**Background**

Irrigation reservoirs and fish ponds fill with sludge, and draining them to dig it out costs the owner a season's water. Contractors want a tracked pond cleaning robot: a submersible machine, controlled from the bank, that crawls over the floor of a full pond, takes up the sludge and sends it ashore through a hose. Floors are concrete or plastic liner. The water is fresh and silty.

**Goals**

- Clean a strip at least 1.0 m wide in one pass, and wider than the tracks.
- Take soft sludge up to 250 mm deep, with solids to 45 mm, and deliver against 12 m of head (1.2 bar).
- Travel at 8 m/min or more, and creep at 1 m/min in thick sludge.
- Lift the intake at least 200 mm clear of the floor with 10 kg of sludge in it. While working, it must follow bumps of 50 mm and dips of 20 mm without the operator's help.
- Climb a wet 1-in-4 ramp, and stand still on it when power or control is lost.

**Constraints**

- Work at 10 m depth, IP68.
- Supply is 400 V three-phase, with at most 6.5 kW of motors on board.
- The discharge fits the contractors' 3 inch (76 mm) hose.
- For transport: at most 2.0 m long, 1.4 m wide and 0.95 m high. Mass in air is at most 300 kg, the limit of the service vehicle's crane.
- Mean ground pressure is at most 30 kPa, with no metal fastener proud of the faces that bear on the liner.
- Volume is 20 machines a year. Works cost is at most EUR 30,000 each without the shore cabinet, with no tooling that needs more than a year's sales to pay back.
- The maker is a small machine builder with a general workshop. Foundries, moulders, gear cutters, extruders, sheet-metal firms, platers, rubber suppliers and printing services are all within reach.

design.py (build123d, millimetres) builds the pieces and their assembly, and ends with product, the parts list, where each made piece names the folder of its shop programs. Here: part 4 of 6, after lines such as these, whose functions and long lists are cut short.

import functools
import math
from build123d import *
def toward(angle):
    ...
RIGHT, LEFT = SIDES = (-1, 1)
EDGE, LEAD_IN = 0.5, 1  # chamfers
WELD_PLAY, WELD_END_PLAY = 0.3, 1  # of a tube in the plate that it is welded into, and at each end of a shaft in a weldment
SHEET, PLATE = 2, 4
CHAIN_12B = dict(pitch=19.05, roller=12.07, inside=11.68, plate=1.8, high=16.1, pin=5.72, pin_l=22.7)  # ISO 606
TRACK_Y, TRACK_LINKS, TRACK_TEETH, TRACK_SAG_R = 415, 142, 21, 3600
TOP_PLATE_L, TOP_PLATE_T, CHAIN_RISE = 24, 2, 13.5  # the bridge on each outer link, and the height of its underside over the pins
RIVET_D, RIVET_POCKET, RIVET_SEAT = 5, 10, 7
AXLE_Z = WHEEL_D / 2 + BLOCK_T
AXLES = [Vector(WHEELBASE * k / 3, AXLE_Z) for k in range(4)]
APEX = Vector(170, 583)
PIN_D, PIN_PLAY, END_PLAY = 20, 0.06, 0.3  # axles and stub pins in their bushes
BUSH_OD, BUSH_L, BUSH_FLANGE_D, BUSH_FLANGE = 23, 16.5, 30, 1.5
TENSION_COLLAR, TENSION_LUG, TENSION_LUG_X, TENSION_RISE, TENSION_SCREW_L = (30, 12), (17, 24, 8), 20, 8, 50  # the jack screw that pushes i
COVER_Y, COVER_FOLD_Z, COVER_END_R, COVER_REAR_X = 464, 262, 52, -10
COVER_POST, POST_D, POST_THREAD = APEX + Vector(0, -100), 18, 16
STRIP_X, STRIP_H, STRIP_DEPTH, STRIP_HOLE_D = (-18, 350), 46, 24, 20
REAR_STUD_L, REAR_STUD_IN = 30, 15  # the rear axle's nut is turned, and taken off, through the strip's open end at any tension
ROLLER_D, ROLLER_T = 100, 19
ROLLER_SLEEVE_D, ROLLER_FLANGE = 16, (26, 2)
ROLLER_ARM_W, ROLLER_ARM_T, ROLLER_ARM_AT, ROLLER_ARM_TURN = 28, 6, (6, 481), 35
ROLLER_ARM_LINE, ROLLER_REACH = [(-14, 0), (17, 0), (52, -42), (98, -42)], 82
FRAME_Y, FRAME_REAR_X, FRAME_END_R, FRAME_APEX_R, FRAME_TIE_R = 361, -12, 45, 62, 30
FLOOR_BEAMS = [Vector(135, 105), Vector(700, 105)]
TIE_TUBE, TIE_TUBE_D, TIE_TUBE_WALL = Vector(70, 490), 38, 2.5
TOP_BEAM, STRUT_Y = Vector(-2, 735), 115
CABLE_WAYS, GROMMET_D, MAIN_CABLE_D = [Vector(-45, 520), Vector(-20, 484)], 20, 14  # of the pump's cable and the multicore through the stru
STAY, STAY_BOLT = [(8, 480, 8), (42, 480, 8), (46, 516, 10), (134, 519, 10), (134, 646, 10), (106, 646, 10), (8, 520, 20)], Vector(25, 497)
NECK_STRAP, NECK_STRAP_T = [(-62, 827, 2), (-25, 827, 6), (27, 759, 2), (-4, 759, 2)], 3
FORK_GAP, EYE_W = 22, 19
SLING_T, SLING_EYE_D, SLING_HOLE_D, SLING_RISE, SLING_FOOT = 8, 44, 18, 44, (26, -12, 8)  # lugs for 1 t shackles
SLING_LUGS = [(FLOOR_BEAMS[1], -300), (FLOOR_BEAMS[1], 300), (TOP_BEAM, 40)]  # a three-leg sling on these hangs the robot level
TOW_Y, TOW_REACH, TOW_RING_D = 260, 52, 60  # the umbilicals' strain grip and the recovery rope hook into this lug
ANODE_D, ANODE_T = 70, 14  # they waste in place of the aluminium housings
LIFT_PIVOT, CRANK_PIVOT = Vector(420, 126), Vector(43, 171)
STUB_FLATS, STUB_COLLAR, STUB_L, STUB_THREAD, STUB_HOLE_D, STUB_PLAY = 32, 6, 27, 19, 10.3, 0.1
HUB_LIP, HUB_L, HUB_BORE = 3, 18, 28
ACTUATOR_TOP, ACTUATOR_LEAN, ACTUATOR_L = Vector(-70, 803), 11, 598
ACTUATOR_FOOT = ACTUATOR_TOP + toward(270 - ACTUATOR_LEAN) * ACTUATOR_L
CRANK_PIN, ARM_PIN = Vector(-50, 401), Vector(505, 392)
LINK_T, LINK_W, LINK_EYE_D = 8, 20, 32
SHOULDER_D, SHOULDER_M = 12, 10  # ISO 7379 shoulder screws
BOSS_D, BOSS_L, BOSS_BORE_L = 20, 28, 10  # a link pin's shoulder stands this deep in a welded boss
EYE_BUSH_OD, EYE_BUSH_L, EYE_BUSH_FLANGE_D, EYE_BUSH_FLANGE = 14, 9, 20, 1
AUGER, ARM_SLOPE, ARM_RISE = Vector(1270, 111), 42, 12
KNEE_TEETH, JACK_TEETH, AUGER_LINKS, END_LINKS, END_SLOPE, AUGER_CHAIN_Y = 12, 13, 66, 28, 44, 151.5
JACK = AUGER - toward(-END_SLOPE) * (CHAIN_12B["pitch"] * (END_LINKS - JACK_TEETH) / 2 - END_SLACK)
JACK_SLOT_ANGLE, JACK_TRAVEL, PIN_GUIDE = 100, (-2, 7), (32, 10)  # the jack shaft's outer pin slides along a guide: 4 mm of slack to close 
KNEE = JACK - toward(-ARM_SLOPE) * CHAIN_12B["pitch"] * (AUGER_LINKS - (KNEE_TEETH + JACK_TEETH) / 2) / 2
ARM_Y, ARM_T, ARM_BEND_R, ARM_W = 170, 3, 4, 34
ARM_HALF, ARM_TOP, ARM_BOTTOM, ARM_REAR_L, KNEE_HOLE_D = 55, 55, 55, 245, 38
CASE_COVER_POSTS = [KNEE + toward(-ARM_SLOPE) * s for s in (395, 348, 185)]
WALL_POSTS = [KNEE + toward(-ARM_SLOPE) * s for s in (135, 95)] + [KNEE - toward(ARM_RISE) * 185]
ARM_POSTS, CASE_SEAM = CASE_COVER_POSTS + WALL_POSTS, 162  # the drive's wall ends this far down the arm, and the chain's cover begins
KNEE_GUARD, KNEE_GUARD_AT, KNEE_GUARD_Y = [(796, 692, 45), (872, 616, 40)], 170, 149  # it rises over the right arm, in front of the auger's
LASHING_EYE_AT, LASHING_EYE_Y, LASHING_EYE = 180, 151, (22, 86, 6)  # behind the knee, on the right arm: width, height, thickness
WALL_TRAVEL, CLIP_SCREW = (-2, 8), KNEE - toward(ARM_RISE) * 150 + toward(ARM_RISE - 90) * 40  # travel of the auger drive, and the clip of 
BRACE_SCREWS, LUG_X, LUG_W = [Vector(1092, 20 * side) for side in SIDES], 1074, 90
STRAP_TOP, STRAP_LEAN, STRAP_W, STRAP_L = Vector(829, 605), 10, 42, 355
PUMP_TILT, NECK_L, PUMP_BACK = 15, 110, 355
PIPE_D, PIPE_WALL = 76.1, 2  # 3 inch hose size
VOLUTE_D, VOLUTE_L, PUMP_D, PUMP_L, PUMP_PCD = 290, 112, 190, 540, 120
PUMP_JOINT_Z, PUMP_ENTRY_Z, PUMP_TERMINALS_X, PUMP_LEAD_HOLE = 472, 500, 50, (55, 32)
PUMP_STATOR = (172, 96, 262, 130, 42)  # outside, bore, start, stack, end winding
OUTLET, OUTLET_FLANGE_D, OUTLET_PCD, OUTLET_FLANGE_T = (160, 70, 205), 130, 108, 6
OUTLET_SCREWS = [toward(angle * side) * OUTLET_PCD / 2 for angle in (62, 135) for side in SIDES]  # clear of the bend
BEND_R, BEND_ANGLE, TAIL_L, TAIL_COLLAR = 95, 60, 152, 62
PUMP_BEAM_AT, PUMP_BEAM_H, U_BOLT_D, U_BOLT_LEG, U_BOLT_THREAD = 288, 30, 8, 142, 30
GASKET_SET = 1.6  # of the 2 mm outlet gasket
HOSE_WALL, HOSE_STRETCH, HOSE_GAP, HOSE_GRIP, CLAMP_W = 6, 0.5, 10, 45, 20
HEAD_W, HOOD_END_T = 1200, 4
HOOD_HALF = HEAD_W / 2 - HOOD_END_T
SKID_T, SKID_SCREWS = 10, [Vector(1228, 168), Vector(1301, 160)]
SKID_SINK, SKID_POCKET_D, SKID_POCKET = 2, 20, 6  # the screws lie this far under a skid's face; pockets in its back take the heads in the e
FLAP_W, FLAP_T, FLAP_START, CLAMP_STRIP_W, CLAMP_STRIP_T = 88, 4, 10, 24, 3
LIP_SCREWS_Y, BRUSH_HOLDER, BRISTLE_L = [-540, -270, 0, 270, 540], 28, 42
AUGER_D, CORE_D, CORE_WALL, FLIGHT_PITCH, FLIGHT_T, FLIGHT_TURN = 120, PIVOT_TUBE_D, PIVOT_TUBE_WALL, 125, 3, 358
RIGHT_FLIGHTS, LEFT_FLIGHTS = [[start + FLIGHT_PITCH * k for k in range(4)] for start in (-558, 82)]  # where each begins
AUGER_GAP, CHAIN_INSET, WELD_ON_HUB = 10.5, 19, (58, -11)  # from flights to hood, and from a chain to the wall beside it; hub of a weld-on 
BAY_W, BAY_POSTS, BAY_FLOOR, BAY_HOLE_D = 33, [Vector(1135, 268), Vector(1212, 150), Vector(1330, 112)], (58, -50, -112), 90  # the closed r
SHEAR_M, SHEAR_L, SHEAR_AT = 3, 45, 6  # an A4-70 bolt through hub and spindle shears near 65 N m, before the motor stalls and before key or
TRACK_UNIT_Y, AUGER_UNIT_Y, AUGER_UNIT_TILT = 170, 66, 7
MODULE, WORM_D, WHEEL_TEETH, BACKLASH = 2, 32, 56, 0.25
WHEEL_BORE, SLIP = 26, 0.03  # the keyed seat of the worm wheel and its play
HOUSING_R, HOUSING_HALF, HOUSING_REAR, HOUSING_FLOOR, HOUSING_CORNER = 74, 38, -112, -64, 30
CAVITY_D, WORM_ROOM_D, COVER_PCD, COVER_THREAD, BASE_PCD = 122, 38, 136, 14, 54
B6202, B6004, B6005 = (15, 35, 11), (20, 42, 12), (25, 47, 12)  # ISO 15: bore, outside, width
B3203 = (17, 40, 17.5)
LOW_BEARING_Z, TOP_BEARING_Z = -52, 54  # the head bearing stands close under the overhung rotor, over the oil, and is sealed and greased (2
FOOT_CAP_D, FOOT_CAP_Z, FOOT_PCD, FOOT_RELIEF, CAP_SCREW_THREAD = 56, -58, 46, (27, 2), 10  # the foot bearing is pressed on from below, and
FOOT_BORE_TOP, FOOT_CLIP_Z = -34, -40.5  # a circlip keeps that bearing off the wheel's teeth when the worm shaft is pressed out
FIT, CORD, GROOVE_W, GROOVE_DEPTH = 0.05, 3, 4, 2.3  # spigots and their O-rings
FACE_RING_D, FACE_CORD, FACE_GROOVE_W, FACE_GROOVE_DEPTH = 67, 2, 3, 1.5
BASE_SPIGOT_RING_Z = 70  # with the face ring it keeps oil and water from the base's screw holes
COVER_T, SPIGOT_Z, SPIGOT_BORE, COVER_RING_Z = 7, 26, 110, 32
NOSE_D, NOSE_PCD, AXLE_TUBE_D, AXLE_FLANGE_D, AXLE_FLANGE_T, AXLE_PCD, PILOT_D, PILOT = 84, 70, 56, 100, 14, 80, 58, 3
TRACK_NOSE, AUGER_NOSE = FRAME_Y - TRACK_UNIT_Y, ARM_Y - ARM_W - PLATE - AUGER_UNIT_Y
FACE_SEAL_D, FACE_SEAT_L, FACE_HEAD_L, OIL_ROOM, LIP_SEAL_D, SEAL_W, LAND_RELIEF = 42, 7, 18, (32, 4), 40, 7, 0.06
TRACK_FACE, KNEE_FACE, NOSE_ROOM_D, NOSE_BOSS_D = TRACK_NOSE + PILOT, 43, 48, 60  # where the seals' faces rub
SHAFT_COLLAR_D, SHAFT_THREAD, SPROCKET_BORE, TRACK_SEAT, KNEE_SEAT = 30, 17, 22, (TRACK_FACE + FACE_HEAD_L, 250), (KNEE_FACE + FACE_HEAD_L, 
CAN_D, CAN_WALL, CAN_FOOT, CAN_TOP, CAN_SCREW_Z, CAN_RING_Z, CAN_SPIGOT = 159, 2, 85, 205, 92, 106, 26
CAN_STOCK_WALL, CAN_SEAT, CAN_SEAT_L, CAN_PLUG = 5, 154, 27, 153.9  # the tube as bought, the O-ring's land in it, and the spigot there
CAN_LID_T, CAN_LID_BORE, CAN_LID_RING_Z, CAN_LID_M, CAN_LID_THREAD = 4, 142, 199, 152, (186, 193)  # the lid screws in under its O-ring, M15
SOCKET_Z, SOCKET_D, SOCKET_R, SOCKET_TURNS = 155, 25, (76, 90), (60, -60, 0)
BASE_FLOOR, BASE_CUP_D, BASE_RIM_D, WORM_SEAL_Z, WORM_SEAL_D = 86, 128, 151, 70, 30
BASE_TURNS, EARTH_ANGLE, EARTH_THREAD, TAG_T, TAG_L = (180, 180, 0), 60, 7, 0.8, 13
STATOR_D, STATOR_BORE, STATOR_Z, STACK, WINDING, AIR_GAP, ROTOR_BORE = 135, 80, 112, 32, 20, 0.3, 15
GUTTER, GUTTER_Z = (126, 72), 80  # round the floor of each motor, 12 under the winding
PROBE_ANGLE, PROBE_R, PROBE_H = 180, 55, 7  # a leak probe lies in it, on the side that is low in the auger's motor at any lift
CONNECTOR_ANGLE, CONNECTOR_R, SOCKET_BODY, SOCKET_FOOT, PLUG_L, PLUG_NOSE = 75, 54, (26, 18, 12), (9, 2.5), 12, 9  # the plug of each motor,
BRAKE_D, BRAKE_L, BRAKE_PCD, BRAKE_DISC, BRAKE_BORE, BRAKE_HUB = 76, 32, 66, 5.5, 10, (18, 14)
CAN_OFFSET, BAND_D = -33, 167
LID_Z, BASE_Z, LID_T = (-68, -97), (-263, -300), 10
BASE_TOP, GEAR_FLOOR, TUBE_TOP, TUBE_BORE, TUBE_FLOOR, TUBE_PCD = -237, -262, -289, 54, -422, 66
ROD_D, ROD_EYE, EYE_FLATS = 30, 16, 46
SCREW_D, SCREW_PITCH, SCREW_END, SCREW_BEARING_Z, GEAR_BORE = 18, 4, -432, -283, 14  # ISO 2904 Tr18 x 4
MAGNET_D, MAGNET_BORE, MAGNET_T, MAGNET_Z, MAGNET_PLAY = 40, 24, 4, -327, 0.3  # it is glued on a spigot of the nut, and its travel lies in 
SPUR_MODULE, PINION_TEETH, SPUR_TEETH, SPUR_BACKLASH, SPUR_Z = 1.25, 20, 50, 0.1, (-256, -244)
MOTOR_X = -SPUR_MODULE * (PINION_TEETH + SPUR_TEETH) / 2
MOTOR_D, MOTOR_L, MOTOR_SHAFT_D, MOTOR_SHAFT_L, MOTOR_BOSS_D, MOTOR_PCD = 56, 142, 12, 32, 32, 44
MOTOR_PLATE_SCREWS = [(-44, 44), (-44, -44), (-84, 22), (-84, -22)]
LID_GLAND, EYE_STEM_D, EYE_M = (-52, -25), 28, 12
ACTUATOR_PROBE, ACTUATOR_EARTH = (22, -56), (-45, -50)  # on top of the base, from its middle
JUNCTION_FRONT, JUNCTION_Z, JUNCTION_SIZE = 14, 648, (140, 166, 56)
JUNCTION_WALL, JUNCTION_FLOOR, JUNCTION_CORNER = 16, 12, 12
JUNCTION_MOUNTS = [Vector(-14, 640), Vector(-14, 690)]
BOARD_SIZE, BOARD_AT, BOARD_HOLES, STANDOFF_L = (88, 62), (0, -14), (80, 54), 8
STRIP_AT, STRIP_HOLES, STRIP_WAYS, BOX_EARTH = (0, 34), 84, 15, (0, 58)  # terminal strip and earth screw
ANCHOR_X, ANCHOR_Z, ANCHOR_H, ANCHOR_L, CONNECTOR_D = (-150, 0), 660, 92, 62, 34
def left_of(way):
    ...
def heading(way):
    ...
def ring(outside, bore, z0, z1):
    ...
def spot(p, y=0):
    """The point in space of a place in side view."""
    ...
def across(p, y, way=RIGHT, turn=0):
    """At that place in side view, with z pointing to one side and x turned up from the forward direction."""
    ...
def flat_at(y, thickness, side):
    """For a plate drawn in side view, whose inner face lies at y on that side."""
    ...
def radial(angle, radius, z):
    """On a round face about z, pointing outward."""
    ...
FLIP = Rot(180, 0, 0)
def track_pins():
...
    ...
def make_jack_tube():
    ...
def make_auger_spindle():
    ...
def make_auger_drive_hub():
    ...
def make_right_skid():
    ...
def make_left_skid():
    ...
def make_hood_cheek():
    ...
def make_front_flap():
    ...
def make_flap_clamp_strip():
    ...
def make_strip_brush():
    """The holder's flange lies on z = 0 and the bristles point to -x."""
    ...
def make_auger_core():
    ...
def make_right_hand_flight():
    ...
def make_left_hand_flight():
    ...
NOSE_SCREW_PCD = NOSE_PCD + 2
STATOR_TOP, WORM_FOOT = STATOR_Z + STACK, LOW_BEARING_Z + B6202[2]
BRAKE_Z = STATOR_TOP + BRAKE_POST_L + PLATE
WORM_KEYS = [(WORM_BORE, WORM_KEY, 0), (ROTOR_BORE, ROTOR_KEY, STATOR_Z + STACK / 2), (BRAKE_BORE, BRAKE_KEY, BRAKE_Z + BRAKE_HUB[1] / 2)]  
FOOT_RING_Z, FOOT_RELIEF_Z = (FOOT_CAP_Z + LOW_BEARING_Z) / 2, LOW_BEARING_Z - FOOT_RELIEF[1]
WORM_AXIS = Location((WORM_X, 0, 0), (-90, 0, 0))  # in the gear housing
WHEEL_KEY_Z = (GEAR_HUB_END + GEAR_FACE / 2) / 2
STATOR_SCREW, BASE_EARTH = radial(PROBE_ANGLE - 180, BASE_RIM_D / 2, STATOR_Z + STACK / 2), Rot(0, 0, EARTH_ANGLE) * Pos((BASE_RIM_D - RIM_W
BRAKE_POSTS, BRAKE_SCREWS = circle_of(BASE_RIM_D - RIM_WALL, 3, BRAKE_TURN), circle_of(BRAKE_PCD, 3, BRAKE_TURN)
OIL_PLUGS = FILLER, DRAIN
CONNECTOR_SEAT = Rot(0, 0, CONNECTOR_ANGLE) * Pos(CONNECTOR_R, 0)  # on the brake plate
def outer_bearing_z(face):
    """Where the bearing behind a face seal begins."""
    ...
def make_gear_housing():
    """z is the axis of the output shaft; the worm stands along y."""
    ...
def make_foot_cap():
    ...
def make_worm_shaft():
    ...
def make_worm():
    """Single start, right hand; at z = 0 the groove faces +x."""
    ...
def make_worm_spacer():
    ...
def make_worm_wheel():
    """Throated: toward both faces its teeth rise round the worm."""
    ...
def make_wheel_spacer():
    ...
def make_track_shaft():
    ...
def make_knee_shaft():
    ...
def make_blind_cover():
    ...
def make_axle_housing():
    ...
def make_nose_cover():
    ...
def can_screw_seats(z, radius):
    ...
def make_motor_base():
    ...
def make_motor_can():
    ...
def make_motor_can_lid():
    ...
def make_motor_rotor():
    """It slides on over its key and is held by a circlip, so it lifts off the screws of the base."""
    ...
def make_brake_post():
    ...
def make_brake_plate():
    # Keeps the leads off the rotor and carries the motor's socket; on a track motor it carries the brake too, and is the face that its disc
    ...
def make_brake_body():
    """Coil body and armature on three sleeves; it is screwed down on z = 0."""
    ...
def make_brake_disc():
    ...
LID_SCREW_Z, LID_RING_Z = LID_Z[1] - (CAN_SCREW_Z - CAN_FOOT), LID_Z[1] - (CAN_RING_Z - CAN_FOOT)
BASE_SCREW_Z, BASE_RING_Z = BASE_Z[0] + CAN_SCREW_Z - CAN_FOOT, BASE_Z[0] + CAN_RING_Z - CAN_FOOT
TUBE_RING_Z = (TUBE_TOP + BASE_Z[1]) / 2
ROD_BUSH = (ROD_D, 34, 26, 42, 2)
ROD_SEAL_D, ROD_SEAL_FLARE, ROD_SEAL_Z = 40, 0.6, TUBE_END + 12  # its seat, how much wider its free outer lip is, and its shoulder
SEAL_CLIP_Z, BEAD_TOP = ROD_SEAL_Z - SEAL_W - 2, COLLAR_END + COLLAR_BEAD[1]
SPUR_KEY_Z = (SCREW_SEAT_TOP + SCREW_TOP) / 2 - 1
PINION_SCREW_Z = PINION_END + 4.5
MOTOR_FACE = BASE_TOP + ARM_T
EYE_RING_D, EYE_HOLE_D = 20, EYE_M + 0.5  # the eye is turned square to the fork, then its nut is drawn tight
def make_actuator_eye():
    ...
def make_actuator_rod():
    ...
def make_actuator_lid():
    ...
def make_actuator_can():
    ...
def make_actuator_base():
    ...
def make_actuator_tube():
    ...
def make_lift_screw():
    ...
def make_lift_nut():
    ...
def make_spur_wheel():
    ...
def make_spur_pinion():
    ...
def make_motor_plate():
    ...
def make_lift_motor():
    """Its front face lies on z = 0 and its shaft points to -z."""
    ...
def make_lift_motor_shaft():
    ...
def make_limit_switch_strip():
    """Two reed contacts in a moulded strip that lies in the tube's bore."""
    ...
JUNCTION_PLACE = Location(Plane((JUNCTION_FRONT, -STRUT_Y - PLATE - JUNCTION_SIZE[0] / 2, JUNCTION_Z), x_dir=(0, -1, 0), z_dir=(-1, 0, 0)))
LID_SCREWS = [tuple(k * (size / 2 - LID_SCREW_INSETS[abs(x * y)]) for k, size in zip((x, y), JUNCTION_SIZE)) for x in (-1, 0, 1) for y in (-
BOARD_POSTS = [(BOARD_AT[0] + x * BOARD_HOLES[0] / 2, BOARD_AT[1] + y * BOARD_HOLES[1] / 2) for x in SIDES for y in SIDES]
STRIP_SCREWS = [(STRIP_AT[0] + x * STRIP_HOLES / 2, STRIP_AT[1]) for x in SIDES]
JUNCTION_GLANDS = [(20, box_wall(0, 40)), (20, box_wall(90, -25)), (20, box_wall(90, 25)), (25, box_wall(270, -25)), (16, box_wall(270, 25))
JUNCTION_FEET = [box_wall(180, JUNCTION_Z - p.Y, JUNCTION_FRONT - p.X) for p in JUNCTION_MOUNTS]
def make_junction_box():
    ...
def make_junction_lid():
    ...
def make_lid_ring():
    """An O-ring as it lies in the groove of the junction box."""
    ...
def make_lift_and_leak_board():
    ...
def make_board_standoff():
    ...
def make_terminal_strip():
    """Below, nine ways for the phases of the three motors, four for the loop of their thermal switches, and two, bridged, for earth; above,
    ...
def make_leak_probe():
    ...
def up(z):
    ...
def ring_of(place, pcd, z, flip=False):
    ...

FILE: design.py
TRACKS = [across(Vector(), TRACK_Y * side) for side in SIDES]
BLOCKS = [track * link * Location(Plane((0, CHAIN_RISE, 0), x_dir=(0, 0, 1), z_dir=(0, 1, 0))) for track in TRACKS for link in link_places(track_pins())[::2]]
HUBS = [(axle, side) for side in SIDES for axle in AXLES]
ROLLER_ARMS = [Location((ROLLER_ARM_AT[0], ROLLER_ARM_AT[1] * side, AXLE_Z - STRIP_H / 2), (0, 0, ROLLER_ARM_TURN * side)) for side in SIDES]
ROLLERS = [arm * Pos(ROLLER_REACH, 0, ROLLER_Z - ROLLER_T - EDGE) for arm in ROLLER_ARMS]
PIVOTS = [(pivot, side) for pivot in (CRANK_PIVOT, LIFT_PIVOT) for side in SIDES]
JOURNALS = [(p, FRAME_Y * side, -side) for p, side in PIVOTS] + [(AUGER, HOOD_HALF, RIGHT), (JACK, -JACK_WALL_Y, RIGHT), (JACK, -HOOD_HALF, LEFT), (AUGER, -HOOD_HALF, LEFT)]  # each stub pin's wall, and its way
TUBE_ENDS = [across(p, y + way * TUBE_INSET, -way) for p, y, way in JOURNALS]
PIN_GUIDE_PLACE = across(JACK_SLOT_MIDDLE + toward(JACK_SLOT_ANGLE - 90) * (STUB_FLATS + WELD_PLAY + PIN_GUIDE[1]) / 2, -HOOD_HALF, LEFT, JACK_SLOT_ANGLE)
LASHING_EYE_PLACE = Location(Plane(spot(KNEE - UP_ARM * LASHING_EYE_AT + left_of(UP_ARM) * ARM_TOP, -LASHING_EYE_Y), x_dir=(0, 1, 0), z_dir=spot(UP_ARM)))
DRIVE_HUB_PLACE = across(AUGER, CORE_START_Y)
SHEAR_BOLT = DRIVE_HUB_PLACE * Rot(0, 0, 180) * DRIVE_HUB_HOLE
TENSIONERS = [Location(Plane((TENSION_LUG_X, FRAME_Y * side, AXLE_Z), x_dir=(0, -side, 0), z_dir=(1, 0, 0))) for side in SIDES]
ANODES = [across(COVER_POST, FRAME_Y * side, -side) for side in SIDES] + [across(ARM_POSTS[2], ARM_Y - ARM_W)]
LINK_Y = ARM_Y + EDGE + EYE_BUSH_FLANGE
LINK_PINS = [(pin, side) for side in SIDES for pin in (CRANK_PIN, ARM_PIN)]
FORKS = [ACTUATOR_TOP, ACTUATOR_FOOT]
POSTS = [(p, RIGHT) for p in ARM_POSTS] + [(p, LEFT) for p in CASE_COVER_POSTS]
WALL_Y = ARM_Y - ARM_W - PLATE
LIP, BRUSH = on_sheet(LIP_SCREW, LIP_WAY, 0), on_sheet(BRUSH_SCREW, -SKIRT_WAY, 0)
OUTLET_PLACE = PUMP_PLACE * Pos(OUTLET)
BEND_PLACE = OUTLET_PLACE * up(GASKET_SET + OUTLET_FLANGE_T)
TAIL_PLACE = BEND_PLACE * Pos(BEND_R, 0) * Rot(0, BEND_ANGLE, 0) * Pos(-BEND_R, 0)
CONNECTORS = [Location((ANCHOR_X[0], STRUT_Y + PLATE + ANCHOR_L * 0.6, ANCHOR_Z + z), (0, -90, 0)) for z in ANCHOR_SEATS]

UNITS = [across(APEX, TRACK_UNIT_Y * side) for side in SIDES] + [across(KNEE, -AUGER_UNIT_Y, turn=AUGER_UNIT_TILT)]  # right track, left track, auger
FACING, SEAL_FACES = [Pos(), FLIP, Pos()], [TRACK_FACE, TRACK_FACE, KNEE_FACE]
SPROCKET_TURNS = [meshing(track_pins(), APEX, TRACK_TEETH)] * 2 + [meshing(AUGER_PINS, KNEE, KNEE_TEETH) - AUGER_UNIT_TILT]
OUTPUTS = [unit * facing for unit, facing in zip(UNITS, FACING)]
SHAFTS = [unit * Rot(0, 0, turn) * facing for unit, turn, facing in zip(UNITS, SPROCKET_TURNS, FACING)]
MOTORS = [unit * WORM_AXIS for unit in UNITS]
BASES = [motor * Rot(0, 0, turn) for motor, turn in zip(MOTORS, BASE_TURNS)]
WORMS = [motor * Rot(0, 0, turn * WHEEL_TEETH % 360) for motor, turn in zip(MOTORS, SPROCKET_TURNS)]
CANS = [motor * Rot(0, 0, turn) for motor, turn in zip(MOTORS, SOCKET_TURNS)]
CAN_GLANDS = [can * radial(0, SOCKET_R[1], SOCKET_Z) for can in CANS]
DRIVE_GLANDS = [*CAN_GLANDS[:2], CAN_GLANDS[2] * ELBOW_MOUTH]
SHAFT_BEARINGS = [out * up(z) for out, face in zip(OUTPUTS, SEAL_FACES) for z in (-HOUSING_HALF - B6005[2], outer_bearing_z(face))]
DECKS = [can * up(BRAKE_Z) for can in CANS]  # the top of each brake plate, which is turned with the can's gland
BRAKES, MOTOR_PLUGS = DECKS[:2], [deck * CONNECTOR_SEAT for deck in DECKS]
TRACK_TEETH_Z, KNEE_TEETH_Z = TRACK_Y - TRACK_UNIT_Y, AUGER_CHAIN_Y - AUGER_UNIT_Y
SHAFT_ENDS = [shaft * up(z + 0.93 * CHAIN_12B["inside"] / 2) for shaft, z in zip(SHAFTS, (TRACK_TEETH_Z, TRACK_TEETH_Z, KNEE_TEETH_Z))]

ACTUATOR = Location(Plane(spot(ACTUATOR_TOP), x_dir=spot(toward(-ACTUATOR_LEAN)), z_dir=spot(toward(90 - ACTUATOR_LEAN))))
ACTUATOR_CAN = ACTUATOR * Pos(CAN_OFFSET, 0)
LIFT_MOTOR = ACTUATOR * Pos(MOTOR_X, 0)
PINION_PLACE = LIFT_MOTOR * Rot(0, 0, 180 / PINION_TEETH)
ACTUATOR_GLAND = ACTUATOR * Pos(*LID_GLAND, LID_Z[0])
ACTUATOR_BEARING = ACTUATOR * up(SCREW_BEARING_Z)
TOP_BEARINGS = [motor * up(TOP_BEARING_Z) for motor in MOTORS]
CAN_SCREWS = [can * seat for can in CANS for seat in can_screw_seats(CAN_SCREW_Z, CAN_D / 2)] + [ACTUATOR_CAN * seat for z in (BASE_SCREW_Z, LID_SCREW_Z) for seat in can_screw_seats(z, CAN_D / 2)]
BOX_GLANDS = [JUNCTION_PLACE * seat for size, seat in JUNCTION_GLANDS]
PUMP_GLAND = PUMP_PLACE * radial(0, PUMP_D / 2 + 4, PUMP_ENTRY_Z)
BLIND_SEATS = [seat for k, out in enumerate(OUTPUTS) for seat in ring_of(out * FLIP, COVER_PCD, HOUSING_HALF + COVER_T) if k == 2 or seat.position.X > APEX.X]
SOCKETS_ON_BASE = [(socket - base + 180) % 360 - 180 for socket, base in zip(SOCKET_TURNS, BASE_TURNS)]
RISER = CONNECTOR_ANGLE + 80  # the leads of a motor come up beside its brake plate at this angle from the gland
EARTHS = [base * BASE_EARTH * Rot(0, 0, 180 * ((socket + RISER - EARTH_ANGLE) % 360 < 180)) for base, socket in zip(BASES, SOCKETS_ON_BASE)]
EARTHS += [JUNCTION_PLACE * Location((*BOX_EARTH, JUNCTION_FLOOR), (0, 0, -90)), ACTUATOR_CAN * Location((*ACTUATOR_EARTH, BASE_TOP), (0, 0, 90))]
PROBES = [JUNCTION_PLACE * Pos(0, JUNCTION_WALL + 5 - JUNCTION_SIZE[1] / 2, JUNCTION_FLOOR), *[base * Rot(0, 0, PROBE_ANGLE - 90) * Pos(0, PROBE_R, GUTTER_Z) for base in BASES], ACTUATOR_CAN * Pos(*ACTUATOR_PROBE, BASE_TOP)]
GROMMETS = [across(p, STRUT_Y * side, side) for p, side in ((CABLE_WAYS[0], LEFT), (CABLE_WAYS[1], LEFT), (CABLE_WAYS[1], RIGHT))]
CLIP = across(CLIP_SCREW, -WALL_Y, LEFT, ARM_RISE + 180)
U_BOLT_SEATS = [PUMP_PLACE * Location((-PUMP_D / 2 - PUMP_BEAM_H, U_BOLT_R * side, PUMP_BEAM_AT), (0, -90, 0)) for side in SIDES]
BOARD_PLACE = JUNCTION_PLACE * Pos(*BOARD_AT, JUNCTION_FLOOR + STANDOFF_L)


def key_on(shaft, d, key, z):
    return shaft * Location(Plane((d / 2 - key[3], 0, z), x_dir=(0, 0, 1), z_dir=(1, 0, 0)))


def copies(piece, places):
    return [place * piece for place in places]


if __name__ == "__main__":
    bush = flanged_bush(PIN_D, BUSH_OD, BUSH_L, BUSH_FLANGE_D, BUSH_FLANGE)
    eye_bush = flanged_bush(SHOULDER_D, EYE_BUSH_OD, EYE_BUSH_L, EYE_BUSH_FLANGE_D, EYE_BUSH_FLANGE)
    m10x20, m8x16, m6x20, m6x16, m5x10 = button_screw(10, 20), button_screw(8, 16), button_screw(6, 20), button_screw(6, 16), cap_screw(5, 10)
    rings_6202, rings_6004, rings_6005 = bearing_rings(*B6202), bearing_rings(*B6004), bearing_rings(*B6005)
    rings_3203, (hub_ball, hub_race) = bearing_rings(*B3203), ball_bush()
    motor_stator = stator(STATOR_D, STATOR_BORE, STATOR_Z, STACK, WINDING)
    m8x30, m4x45 = button_screw(8, 30), button_screw(4, 45)
    weld_on_sprocket = sprocket(CHAIN_12B, JACK_TEETH, CORE_D + WELD_PLAY, *WELD_ON_HUB)
    assembly = Compound(children=[
        *copies(make_frame_plate(), [flat_at(FRAME_Y, PLATE, side) for side in SIDES]),  # Frame plate
        *copies(make_floor_beam(), [across(p, 0) for p in FLOOR_BEAMS]),  # Floor beam
        across(TIE_TUBE, 0) * make_tie_tube(),  # Tie tube-1
        *copies(make_rear_strut(), [flat_at(STRUT_Y, PLATE, side) for side in SIDES]),  # Rear strut
        across(TOP_BEAM, 0) * make_top_beam(),  # Top beam-1
        *copies(make_goose_neck(), [flat_at(FORK_GAP / 2, PLATE, side) for side in SIDES]),  # Goose neck
        *copies(make_neck_strap(), [flat_at(FORK_GAP / 2 + PLATE, NECK_STRAP_T, side) for side in SIDES]),  # Neck strap
        *copies(make_lifting_lug(), [across(p, y + SLING_T / 2) for p, y in SLING_LUGS]),  # Lifting lug
        across(TIE_TUBE, TOW_Y + SLING_T / 2) * make_tow_lug(),  # Tow lug-1
        *copies(make_tension_lug(), TENSIONERS),  # Tension lug

        *copies(make_axle(), [across(p, (FRAME_Y + PLATE) * side, side) for p, side in HUBS]),  # Axle
        *copies(make_axle_sleeve(), [across(p, (FRAME_Y + PLATE + AXLE_STEPS[1]) * side, side) for p, side in HUBS]),  # Axle sleeve
        *copies(m10x20, [across(p, (FRAME_Y - 2.5) * side, -side) for p, side in HUBS if p.X] + [across(p, (COVER_Y + SHEET) * side, side) for p, side in HUBS if p.X]),  # Axle screw
        *copies(set_screw(10, REAR_STUD_L), [across(AXLES[0], (COVER_Y - EDGE - REAR_STUD_IN + REAR_STUD_L) * side, side) for side in SIDES]),  # Rear axle stud, thread lock
        *copies(revolved(ring(20, 10.5, 0, 2)), [across(AXLES[0], (COVER_Y + SHEET) * side, side) for side in SIDES]),  # Rear axle washer
        *copies(lock_nut(10, nylon=False), [across(AXLES[0], (COVER_Y + SHEET + 2) * side, side) for side in SIDES]),  # Rear axle nut
        *copies(revolved(ring(30, 10.5, 0, 2.5)), [across(p, FRAME_Y * side, -side) for p, side in HUBS if p.X]),  # Axle washer
        *copies(make_tension_collar(), [across(AXLES[0], FRAME_Y * side, -side) for side in SIDES]),  # Tension collar

        *copies(button_screw(10, 30), [across(AXLES[0], (FRAME_Y - TENSION_COLLAR[1]) * side, -side) for side in SIDES]),  # Rear axle screw
        *copies(hexagon_screw(8, TENSION_SCREW_L), [lug * Pos(TENSION_RISE, 0, TENSION_COLLAR[0] / 2 + TENSION_SCREW_L - TENSION_LUG_X) for lug in TENSIONERS]),  # Tension screw
        *copies(lock_nut(8, nylon=False), [lug * Pos(TENSION_RISE, 0, TENSION_LUG[2]) for lug in TENSIONERS]),  # Tension nut
        *copies(make_road_wheel(), [across(p, TRACK_Y * side, side) for p, side in HUBS]),  # Road wheel
        *copies(bush, [across(p, TRACK_Y * side, side) * seat for p, side in HUBS for seat in (up(WEB_Z[0]) * FLIP, up(WEB_Z[1]))]),  # Wheel bush
        *copies(chain_links(CHAIN_12B, track_pins(), bridge=True), TRACKS),  # Track chain
        *copies(make_track_block(), BLOCKS),  # Track block
        *copies(make_block_rivet(), [block * up(RIVET_SEAT) for block in BLOCKS]),  # Block rivet
        across(Vector(), -COVER_Y) * make_right_side_cover(),  # Right side cover-1
        across(Vector(), COVER_Y) * make_left_side_cover(),  # Left side cover-1
        *copies(make_cover_post(), [across(COVER_POST, (FRAME_Y + PLATE) * side, side) for side in SIDES]),  # Cover post
        *copies(make_anode(), ANODES),  # Anode
        *copies(m8x30, [anode * up(ANODE_T) for anode in ANODES]),  # Anode screw
        *copies(make_rear_strip(), [across(AXLES[0], (COVER_Y + SHEET) * side, side) for side in SIDES]),  # Rear strip
        *copies(make_roller_arm(), ROLLER_ARMS),  # Roller arm
        *copies(make_wall_roller(), ROLLERS),  # Wall roller
        *copies(make_roller_sleeve(), [roller * up(-EDGE) for roller in ROLLERS]),  # Roller sleeve
        *copies(button_screw(10, 40), [roller * up(-EDGE - ROLLER_FLANGE[1]) * FLIP for roller in ROLLERS]),  # Roller pin
        *copies(lock_nut(10, nylon=False), [roller * up(ROLLER_T + EDGE + ROLLER_ARM_T) for roller in ROLLERS]),  # Roller nut

        *copies(make_gear_housing(), UNITS),  # Gear housing
        *copies(oil_plug(), [unit * plug for unit in UNITS for plug in OIL_PLUGS]),  # Oil plug
        *copies(make_worm_shaft(), WORMS),  # Worm shaft
        *copies(make_worm(), WORMS),  # Worm
        *copies(make_worm_spacer(), WORMS),  # Worm spacer
        *copies(parallel_key(WORM_KEY), [key_on(worm, *WORM_KEYS[0]) for worm in WORMS]),  # Worm key
        *copies(parallel_key(ROTOR_KEY), [key_on(worm, *WORM_KEYS[1]) for worm in WORMS]),  # Rotor key
        *copies(shaft_circlip(ROTOR_BORE), [worm * up(STATOR_TOP + 0.15) for worm in WORMS]),  # Rotor circlip
        *copies(rings_6202[0], [motor * up(LOW_BEARING_Z) for motor in MOTORS]),  # Foot bearing inner ring
        *copies(rings_6202[1], [motor * up(LOW_BEARING_Z) for motor in MOTORS]),  # Foot bearing outer ring
        *copies(circlip(B6202[1]), [motor * up(FOOT_CLIP_Z + 0.05) for motor in MOTORS]),  # Foot circlip
        *copies(make_foot_cap(), MOTORS),  # Foot cap
        *copies(o_ring(B6202[1] - FACE_GROOVE_DEPTH - FACE_CORD, FACE_CORD), [motor * up(FOOT_RING_Z) for motor in MOTORS]),  # Foot cap ring
        *copies(button_screw(5, 16), [seat for motor in MOTORS for seat in ring_of(motor, FOOT_PCD, HOUSING_FLOOR, flip=True)]),  # Foot cap screw, thread lock
        *copies(rings_6004[0], TOP_BEARINGS),  # Head bearing inner ring
        *copies(rings_6004[1], TOP_BEARINGS),  # Head bearing outer ring
        *copies(make_motor_base(), BASES),  # Motor base
        *copies(lip_seal(B6004[0], WORM_SEAL_D), [motor * up(WORM_SEAL_Z + SEAL_W) * FLIP for motor in MOTORS]),  # Worm seal
        *copies(o_ring(FACE_RING_D - FACE_CORD, FACE_CORD), [motor * up(HOUSING_R - FACE_GROOVE_DEPTH / 2) for motor in MOTORS]),  # Base ring
        *copies(o_ring(B6004[1] - FACE_GROOVE_DEPTH - FACE_CORD, FACE_CORD), [motor * up(BASE_SPIGOT_RING_Z) for motor in MOTORS]),  # Spigot ring
        *copies(cap_screw(5, 20), [seat for motor in MOTORS for seat in ring_of(motor, BASE_PCD, BASE_FLOOR)]),  # Base screw
        *copies(motor_stator, MOTORS[:2]),  # Track motor stator
        *copies(make_motor_rotor(), WORMS[:2]),  # Track motor rotor
        *copies(motor_stator, MOTORS[2:]),  # Auger motor stator
        *copies(make_motor_rotor(), WORMS[2:]),  # Auger motor rotor
        *copies(set_screw(5, 8), [base * STATOR_SCREW for base in BASES]),  # Stator set screw
        *copies(make_brake_post(), [can * Pos(p) * up(STATOR_TOP) for can in CANS for p in BRAKE_POSTS]),  # Brake post
        *copies(make_brake_plate(), [deck * up(-PLATE) for deck in DECKS]),  # Brake plate
        *copies(cap_screw(4, 35), [deck * Pos(p) for deck in DECKS for p in BRAKE_POSTS]),  # Brake plate screw
        *copies(motor_socket(), MOTOR_PLUGS),  # Motor socket
        *copies(cap_screw(3, 6), [seat * Pos(p) * up(SOCKET_FOOT[1]) for seat in MOTOR_PLUGS for p in SOCKET_SCREWS]),  # Socket screw, thread lock
        *copies(motor_plug(), MOTOR_PLUGS),  # Motor plug
        *copies(make_brake_body(), BRAKES),  # Track brake
        *copies(make_brake_disc(), [worm * up(BRAKE_Z) for worm in WORMS[:2]]),  # Track brake disc
        *copies(m4x45, [brake * Pos(p) * up(BRAKE_L) for brake in BRAKES for p in BRAKE_SCREWS]),  # Brake screw
        *copies(lock_nut(4), [brake * Pos(p) * up(-PLATE) * FLIP for brake in BRAKES for p in BRAKE_SCREWS]),  # Brake nut
        *copies(parallel_key(BRAKE_KEY), [key_on(worm, *WORM_KEYS[2]) for worm in WORMS[:2]]),  # Brake key
        *copies(shaft_circlip(BRAKE_BORE), [worm * up(BRAKE_Z + BRAKE_HUB[1] + 0.15) for worm in WORMS[:2]]),  # Brake circlip
        *copies(earth_tag(), EARTHS),  # Earth tag
        *copies(cap_screw(4, 6), [seat * up(TAG_T) for seat in EARTHS]),  # Earth screw
        *copies(make_motor_can(), CANS),  # Motor can
        *copies(make_motor_can_lid(), CANS),  # Motor can lid
        *copies(revolved(ring(SOCKET_D - 0.2, 20, SOCKET_R[0] - SOCKET_R[1], 0)), CAN_GLANDS),  # Gland socket
        *copies(o_ring(CAN_SEAT - GROOVE_DEPTH - CORD, CORD), [can * up(CAN_RING_Z) for can in CANS] + [ACTUATOR_CAN * up(z) for z in (BASE_RING_Z, LID_RING_Z)] + [can * up(CAN_LID_RING_Z) for can in CANS]),  # Can ring
        *copies(button_screw(5, 8), CAN_SCREWS),  # Can screw, thread lock
        *copies(make_worm_wheel(), SHAFTS),  # Worm wheel
        *copies(make_track_shaft(), SHAFTS[:2]),  # Track shaft
        *copies(make_knee_shaft(), SHAFTS[2:]),  # Knee shaft
        *copies(parallel_key(WHEEL_KEY), [key_on(shaft, WHEEL_BORE, WHEEL_KEY, WHEEL_KEY_Z) for shaft in SHAFTS]),  # Wheel key
        *copies(make_wheel_spacer(), SHAFTS),  # Wheel spacer
        *copies(rings_6005[0], SHAFT_BEARINGS),  # Shaft bearing inner ring
        *copies(rings_6005[1], SHAFT_BEARINGS),  # Shaft bearing outer ring
        *copies(make_blind_cover(), [out * FLIP for out in OUTPUTS]),  # Blind cover
        *copies(make_axle_housing(), OUTPUTS[:2]),  # Axle housing
        *copies(make_nose_cover(), OUTPUTS[2:]),  # Nose cover
        *copies(o_ring(117, CORD), [out * up(COVER_RING_Z * side) for out in OUTPUTS for side in SIDES]),  # Cover ring
        *copies(cap_screw(6, 16), [seat for out in OUTPUTS for seat in ring_of(out, COVER_PCD, HOUSING_HALF + COVER_T)] + BLIND_SEATS),  # Gear cover screw
        *copies(make_drive_stay(), [flat_at(STRUT_Y + PLATE, STAY_T, side) for side in SIDES]),  # Drive stay
        *copies(cap_screw(6, 25), [across(p, (STRUT_Y + PLATE) * side, -side) for side in SIDES for p in STAY_SCREWS]),  # Stay screw
        *copies(button_screw(8, 25), [across(STAY_BOLT, BLIND_FACE_Y * side, side) for side in SIDES]),  # Stay bolt
        *copies(lock_nut(8), [across(STAY_BOLT, STRUT_Y * side, -side) for side in SIDES]),  # Stay nut
        *copies(lip_seal(B6005[0], LIP_SEAL_D), [out * up(outer_bearing_z(face) + B6005[2] + 1) for out, face in zip(OUTPUTS, SEAL_FACES)]),  # Shaft seal
        *copies(face_seal_seat(), [out * up(face) for out, face in zip(OUTPUTS, SEAL_FACES)]),  # Face seal seat
        *copies(face_seal_head(), [shaft * up(face) for shaft, face in zip(SHAFTS, SEAL_FACES)]),  # Face seal head
        *copies(m8x16, [seat for out in OUTPUTS[:2] for seat in ring_of(out, AXLE_PCD, TRACK_NOSE + PLATE)]),  # Drive screw
        *copies(parallel_key(TRACK_KEY), [key_on(shaft, SPROCKET_BORE, TRACK_KEY, sum(TRACK_SEAT) / 2) for shaft in SHAFTS[:2]]),  # Track key
        *copies(sprocket(CHAIN_12B, TRACK_TEETH, SPROCKET_BORE, 44, TRACK_SEAT[0] - TRACK_TEETH_Z, TRACK_KEY), [shaft * up(TRACK_TEETH_Z) for shaft in SHAFTS[:2]]),  # Track sprocket
        *copies(parallel_key(KNEE_KEY), [key_on(SHAFTS[2], SPROCKET_BORE, KNEE_KEY, sum(KNEE_SEAT) / 2)]),  # Knee key
        *copies(sprocket(CHAIN_12B, KNEE_TEETH, SPROCKET_BORE, 44, KNEE_SEAT[0] - KNEE_TEETH_Z, KNEE_KEY), [SHAFTS[2] * up(KNEE_TEETH_Z)]),  # Knee sprocket
        *copies(revolved(ring(30, 6.4, 0, 1.5)), SHAFT_ENDS),  # Sprocket washer
        *copies(m6x16, [end * up(1.5) for end in SHAFT_ENDS]),  # Sprocket screw, thread lock

        across(CRANK_PIVOT, 0) * make_crank_tube(),  # Crank tube-1
        across(LIFT_PIVOT, 0) * make_pivot_tube(),  # Pivot tube-1
        *copies(make_crank_hub(), TUBE_ENDS[:2]),  # Crank hub
        *copies(make_pivot_hub(), TUBE_ENDS[2:-1]),  # Pivot hub
        *copies(hub_ball, [end * up(HUB_LIP) for end in TUBE_ENDS]),  # Hub bush
        *copies(hub_race, [end * up(HUB_LIP) for end in TUBE_ENDS]),  # Hub bush race
        *copies(make_stub_pin(), [across(*journal, JACK_SLOT_ANGLE * (journal[0] == JACK)) for journal in JOURNALS]),  # Stub pin
        *copies(m10x20, [across(p, y - way * PLATE, -way) for p, y, way in JOURNALS]),  # Stub screw
        *copies(make_crank_lever(), [flat_at(FORK_GAP / 2, PLATE, side) for side in SIDES]),  # Crank lever
        *copies(make_crank_upright(), [flat_at(ARM_Y - PLATE, PLATE, side) for side in SIDES]),  # Crank upright
        *copies(make_pull_link(), [flat_at(LINK_Y, LINK_T, side) * Location(CRANK_PIN, (0, 0, heading(ARM_PIN - CRANK_PIN))) for side in SIDES]),  # Pull link
        *copies(eye_bush, [across(p, LINK_Y * side, -side) for p, side in LINK_PINS] + [across(p, EYE_W / 2 * side, side) for p in FORKS for side in SIDES]),  # Eye bush
        *copies(make_link_boss(), [across(p, ARM_Y * side, side) for p, side in LINK_PINS]),  # Link boss
        *copies(shoulder_screw(10 + BOSS_BORE_L), [across(p, (ARM_Y + 10) * side, side) for p, side in LINK_PINS]),  # Link pin
        *copies(shoulder_screw(FORK_GAP + 2 * PLATE), [across(p, -FORK_GAP / 2 - PLATE) for p in FORKS]),  # Fork pin
        *copies(lock_nut(SHOULDER_M), [across(p, FORK_GAP / 2 + PLATE, LEFT) for p in FORKS]),  # Fork nut

        ACTUATOR_CAN * make_actuator_base(),  # Actuator base-1
        ACTUATOR_CAN * make_actuator_can(),  # Actuator can-1
        ACTUATOR_CAN * make_actuator_lid(),  # Actuator lid-1
        ACTUATOR * make_actuator_eye(),  # Actuator eye-1
        ACTUATOR * up(LID_Z[0] - FACE_GROOVE_DEPTH / 2) * o_ring(EYE_RING_D - FACE_CORD, FACE_CORD),  # Eye ring-1
        ACTUATOR * up(LID_Z[0] - LID_T) * FLIP * lock_nut(EYE_M),  # Eye nut-1
        ACTUATOR * make_actuator_tube(),  # Actuator tube-1
        ACTUATOR * up(TUBE_RING_Z) * o_ring(77, FACE_CORD),  # Tube ring-1
        *copies(cap_screw(5, 35), ring_of(ACTUATOR, TUBE_PCD, GEAR_FLOOR)),  # Tube screw
        ACTUATOR * up(TUBE_FLOOR) * flanged_bush(*ROD_BUSH),  # Rod bush-1
        ACTUATOR * up(ROD_SEAL_Z) * FLIP * lip_seal(ROD_D, ROD_SEAL_D + ROD_SEAL_FLARE),  # Rod seal-1
        ACTUATOR * up(SEAL_CLIP_Z + 0.05) * circlip(ROD_SEAL_D),  # Seal circlip-1
        ACTUATOR * Rot(0, 0, 80) * make_limit_switch_strip(),  # Limit switch strip-1
        ACTUATOR * make_actuator_rod(),  # Actuator rod-1
        ACTUATOR * make_lift_nut(),  # Lift nut-1
        ACTUATOR * up(MAGNET_Z) * revolved(ring(MAGNET_D, MAGNET_BORE, 0, MAGNET_T)),  # Limit magnet-1
        ACTUATOR * make_lift_screw(),  # Lift screw-1
        ACTUATOR_BEARING * rings_3203[0],  # Screw bearing inner ring-1
        ACTUATOR_BEARING * rings_3203[1],  # Screw bearing outer ring-1
        ACTUATOR * up(SCREW_BEARING_Z - 1.9) * circlip(B3203[1]),  # Screw circlip-1
        key_on(ACTUATOR, GEAR_BORE, SPUR_KEY, SPUR_KEY_Z) * parallel_key(SPUR_KEY),  # Spur key-1
        ACTUATOR * make_spur_wheel(),  # Spur wheel-1
        ACTUATOR * up(SPUR_Z[1]) * revolved(ring(20, 5.3, 0, 1.5)),  # Spur washer-1
        ACTUATOR * up(SPUR_Z[1] + 1.5) * m5x10,  # Spur screw, thread lock-1
        PINION_PLACE * make_spur_pinion(),  # Spur pinion-1
        PINION_PLACE * radial(0, MOTOR_SHAFT_D / 2 + 4, PINION_SCREW_Z) * set_screw(4, 5),  # Pinion set screw-1
        ACTUATOR * up(BASE_TOP) * make_motor_plate(),  # Motor plate-1
        LIFT_MOTOR * up(MOTOR_FACE) * make_lift_motor(),  # Lift motor-1
        PINION_PLACE * up(MOTOR_FACE) * make_lift_motor_shaft(),  # Lift motor shaft-1
        *copies(m5x10, ring_of(LIFT_MOTOR, MOTOR_PCD, BASE_TOP, flip=True) + [ACTUATOR * Pos(*p, MOTOR_FACE) for p in MOTOR_PLATE_SCREWS]),  # Motor screw, thread lock

        across(Vector(), ARM_T - ARM_Y) * make_right_arm(),  # Right arm-1
        across(Vector(), ARM_Y - ARM_T) * make_left_arm(),  # Left arm-1
        *copies(make_arm_post(), [across(p, (ARM_Y - ARM_T) * side, -side) for p, side in POSTS]),  # Arm post
        *copies(make_knee_strap(), [flat_at(ARM_Y, PLATE, side) * Location(STRAP_TOP, (0, 0, 270 - STRAP_LEAN)) for side in SIDES]),  # Knee strap
        flat_at(KNEE_GUARD_Y, SHEET, RIGHT) * make_knee_guard(),  # Knee guard-1
        LASHING_EYE_PLACE * make_lashing_eye(),  # Lashing eye-1
        PUMP_PLACE * up(-PLATE) * make_pump_bulkhead(),  # Pump bulkhead-1
        PUMP_PLACE * Location((-(PUMP_D + PUMP_BEAM_H) / 2, 0, PUMP_BEAM_AT), (90, 0, 0)) * make_pump_beam(),  # Pump beam-1
        up(BRACE_Z) * make_head_brace(),  # Head brace-1
        up(BRACE_Z - PLATE) * make_brace_lug(),  # Brace lug-1
        *copies(button_screw(8, 20), [Pos(p) * up(BRACE_Z - PLATE) * FLIP for p in BRACE_SCREWS]),  # Brace screw
        *copies(lock_nut(8), [Pos(p) * up(BRACE_Z + SHEET) for p in BRACE_SCREWS]),  # Brace nut
        flat_at(WALL_Y, PLATE, RIGHT) * make_chain_case_wall(),  # Chain case wall-1
        CLIP * cable_clip(),  # Cable clip-1
        CLIP * up(SHEET) * m6x16,  # Clip screw-1
        CLIP * up(-PLATE) * FLIP * lock_nut(6),  # Clip nut-1
        *copies(m8x16, [across(p, -WALL_Y, LEFT) for p in WALL_POSTS]),  # Wall screw
        flat_at(ARM_Y - ARM_W - SHEET, SHEET, RIGHT) * make_chain_case_cover(),  # Chain case cover-1
        *copies(m8x16, [across(p, ARM_W + SHEET - ARM_Y, LEFT) for p in CASE_COVER_POSTS]),  # Case cover screw
        *copies(button_screw(6, 12), ring_of(OUTPUTS[2], NOSE_SCREW_PCD, AUGER_NOSE + PLATE)),  # Nose screw, thread lock
        across(Vector(), -AUGER_CHAIN_Y) * chain_links(CHAIN_12B, AUGER_PINS),  # Auger chain-1

        PUMP_PLACE * make_pump_volute(),  # Pump volute-1
        PUMP_PLACE * make_pump_oil_housing(),  # Pump oil housing-1
        PUMP_PLACE * make_pump_motor_housing(),  # Pump motor housing-1
        PUMP_PLACE * make_pump_cover(),  # Pump cover-1
        PUMP_PLACE * stator(*PUMP_STATOR),  # Pump stator-1
        PUMP_PLACE * make_pump_terminal_block(),  # Pump terminal block-1
        PUMP_PLACE * make_pump_rotor(),  # Pump rotor-1
        PUMP_PLACE * make_pump_impeller(),  # Pump impeller-1
        *copies(make_pump_mechanical_seal(), [PUMP_PLACE * up(104), PUMP_PLACE * up(166) * FLIP]),  # Pump mechanical seal
        PUMP_PLACE * revolved(ring(72, 30.2, 176, 195)),  # Pump main bearing-1
        PUMP_PLACE * revolved(ring(52, 25.2, 449, 464)),  # Pump tail bearing-1
        *copies(m10x20, ring_of(PUMP_PLACE, PUMP_PCD, -PLATE, flip=True)),  # Pump screw
        PUMP_PLACE * up(PUMP_BEAM_AT) * make_pump_u_bolt(),  # Pump U bolt-1
        *copies(make_u_bolt_pad(), U_BOLT_SEATS),  # U bolt pad
        *copies(lock_nut(8), [seat * up(PLATE) for seat in U_BOLT_SEATS]),  # U bolt nut
        PUMP_PLACE * up(-HOSE_GAP - HOSE_L / 2) * round_tube(PIPE_D + 2 * HOSE_WALL, HOSE_WALL + HOSE_STRETCH, HOSE_L),  # Suction hose-1
        *copies(make_hose_clamp(), [PUMP_PLACE * up(-HOSE_GAP - z) for z in (HOSE_GRIP / 2, HOSE_L - HOSE_GRIP / 2)]),  # Hose clamp
        OUTLET_PLACE * up((GASKET_SET - SHEET) / 2) * make_outlet_gasket(),  # Outlet gasket-1
        OUTLET_PLACE * up(GASKET_SET) * make_outlet_flange(),  # Outlet flange-1
        BEND_PLACE * make_outlet_bend(),  # Outlet bend-1

        TAIL_PLACE * make_hose_tail(),  # Hose tail-1
        *copies(m8x16, [BEND_PLACE * Pos(p) for p in OUTLET_SCREWS]),  # Outlet screw

        across(Vector(), 0) * make_hood_back(),  # Hood back-1
        across(Vector(), 0) * make_hood_deck(),  # Hood deck-1
        HATCH * make_tunnel_hatch(),  # Tunnel hatch-1
        *copies(button_screw(6, 12), [HATCH * Pos(*p, SHEET) for p in HATCH_SCREWS]),  # Hatch screw
        *copies(lock_nut(6, nylon=False), [HATCH * Pos(*p, -SHEET) * FLIP for p in HATCH_SCREWS]),  # Hatch nut
        flat_at(HOOD_HALF, HOOD_END_T, LEFT) * make_hood_end(),  # Hood end-1
        flat_at(JACK_WALL_Y - PLATE, PLATE, RIGHT) * make_jack_wall(),  # Jack wall-1
        flat_at(JACK_WALL_Y - PLATE, SHEET, LEFT) * make_throat_wall(),  # Throat wall-1
        on_sheet((TROUGH[0] + TROUGH[1]) / 2, TROUGH[1] - TROUGH[0], -(JACK_WALL_Y + BAY_Y) / 2) * make_tunnel_floor(),  # Tunnel floor-1
        flat_at(BAY_Y, SHEET, RIGHT) * make_chain_bay_wall(),  # Chain bay wall-1
        *copies(make_bay_post(), [across(p, -BAY_Y - SHEET) for p in BAY_POSTS]),  # Bay post
        flat_at(HOOD_HALF, HOOD_END_T, RIGHT) * make_chain_bay_cover(),  # Chain bay cover-1
        PIN_GUIDE_PLACE * make_pin_guide(),  # Pin guide-1
        *copies(m8x16, [across(p, -HEAD_W / 2) for p in BAY_POSTS]),  # Bay screw
        *copies(make_hood_cheek(), [flat_at(ARM_Y, PLATE, side) for side in SIDES]),  # Hood cheek
        PUMP_PLACE * up(-PUMP_BACK) * make_suction_neck(),  # Suction neck-1
        *copies(m8x16, [across(p, (ARM_Y + PLATE) * side, side) for side in SIDES for p in ARM_POSTS[:2]]),  # Cheek screw
        across(Vector(), -HEAD_W / 2) * make_right_skid(),  # Right skid-1
        across(Vector(), HEAD_W / 2) * make_left_skid(),  # Left skid-1
        *copies(countersunk_screw(6, 20), [across(p, (HEAD_W / 2 + SKID_T - SKID_SINK) * side, side) for side in SIDES for p in SKID_SCREWS]),  # Skid screw
        *copies(lock_nut(6, nylon=False), [across(p, HOOD_HALF * side, -side) for side in SIDES for p in SKID_SCREWS]),  # Skid nut
        LIP * make_front_flap(),  # Front flap-1
        LIP * up(FLAP_T) * make_flap_clamp_strip(),  # Flap clamp strip-1
        BRUSH * make_strip_brush(),  # Strip brush-1
        *copies(m6x20, [LIP * Pos(0, y, FLAP_T + CLAMP_STRIP_T) for y in LIP_SCREWS_Y]),  # Flap screw
        *copies(m6x16, [BRUSH * Pos(0, y, -SHEET) * FLIP for y in LIP_SCREWS_Y]),  # Brush screw
        *copies(lock_nut(6), [LIP * Pos(0, y, -SHEET) * FLIP for y in LIP_SCREWS_Y] + [BRUSH * Pos(0, y, 2) for y in LIP_SCREWS_Y]),  # Lip nut
        across(JACK, sum(JACK_ENDS_Y) / 2) * make_jack_tube(),  # Jack tube-1
        *copies(weld_on_sprocket, [across(JACK, -AUGER_CHAIN_Y, LEFT, meshing(AUGER_PINS, JACK, JACK_TEETH)), across(JACK, -END_CHAIN_Y, RIGHT, meshing(END_PINS, JACK, JACK_TEETH))]),  # Jack sprocket
        across(Vector(), -END_CHAIN_Y) * chain_links(CHAIN_12B, END_PINS),  # End chain-1
        TUBE_ENDS[-1] * make_auger_spindle(),  # Auger spindle-1
        DRIVE_HUB_PLACE * make_auger_drive_hub(),  # Auger drive hub-1
        SHEAR_BOLT * cap_screw(SHEAR_M, SHEAR_L),  # Shear bolt-1
        DRIVE_HUB_PLACE * DRIVE_HUB_HOLE * lock_nut(SHEAR_M),  # Shear bolt nut-1
        across(AUGER, (CORE_START_Y + CORE_END_Y) / 2) * make_auger_core(),  # Auger core-1
        *copies(make_left_hand_flight(), [across(AUGER, y, LEFT) for y in RIGHT_FLIGHTS]),  # Left hand flight
        *copies(make_right_hand_flight(), [across(AUGER, y, LEFT) for y in LEFT_FLIGHTS]),  # Right hand flight
        across(AUGER, -END_CHAIN_Y, RIGHT, meshing(END_PINS, AUGER, JACK_TEETH)) * weld_on_sprocket,  # Auger sprocket-1

        JUNCTION_PLACE * make_junction_box(),  # Junction box-1
        JUNCTION_PLACE * up(JUNCTION_SIZE[2] - FACE_GROOVE_DEPTH / 2) * make_lid_ring(),  # Lid ring-1
        JUNCTION_PLACE * up(JUNCTION_SIZE[2]) * make_junction_lid(),  # Junction lid-1
        *copies(button_screw(5, 12), [JUNCTION_PLACE * Pos(*p, JUNCTION_SIZE[2] + ARM_T) for p in LID_SCREWS]),  # Lid screw
        *copies(button_screw(6, 12), [JUNCTION_PLACE * foot * up(PLATE) for foot in JUNCTION_FEET]),  # Junction screw
        *copies(make_board_standoff(), [JUNCTION_PLACE * Pos(*p, JUNCTION_FLOOR) for p in BOARD_POSTS]),  # Board standoff
        BOARD_PLACE * make_lift_and_leak_board(),  # Lift and leak board-1
        *copies(cap_screw(3, 6), [JUNCTION_PLACE * Pos(*p, JUNCTION_FLOOR + STANDOFF_L + 1.6) for p in BOARD_POSTS]),  # Board screw
        JUNCTION_PLACE * Pos(*STRIP_AT, JUNCTION_FLOOR) * make_terminal_strip(),  # Terminal strip-1
        *copies(cap_screw(3, 10), [JUNCTION_PLACE * Pos(*p, JUNCTION_FLOOR + 5) for p in STRIP_SCREWS]),  # Terminal screw
        *copies(make_leak_probe(), PROBES),  # Leak probe
        CAN_GLANDS[2] * gland_elbow(),  # Gland elbow-1
        *copies(cable_gland(20), DRIVE_GLANDS + BOX_GLANDS[:3]),  # Drive gland
        *copies(cable_gland(25), [BOX_GLANDS[3], PUMP_GLAND]),  # Supply gland
        *copies(cable_gland(16), [BOX_GLANDS[4], ACTUATOR_GLAND]),  # Lift gland
        Pos(0, STRUT_Y + PLATE, ANCHOR_Z) * make_umbilical_anchor(),  # Umbilical anchor-1
        *copies(m6x20, [across(p, STRUT_Y) for p in JUNCTION_MOUNTS]),  # Anchor screw
        *copies(lock_nut(6), [across(p, STRUT_Y + 2 * PLATE, LEFT) for p in JUNCTION_MOUNTS]),  # Anchor nut
        *copies(make_wet_mate_connector(), CONNECTORS),  # Umbilical connector
        *copies(make_connector_nut(), [seat * up(-PLATE) * FLIP for seat in CONNECTORS]),  # Connector nut
        *copies(grommet(), GROMMETS),  # Grommet
    ])

    # ------------------------------------------------------------ words for the product's lists

    def n(name, *numbers):
        return [f"{name}-{k}" for k in numbers or (1,)]

    def each(name, count, group=0):
        """That many copies, or the next so many for each further group."""
        return n(name, *range(count * group + 1, count * (group + 1) + 1))
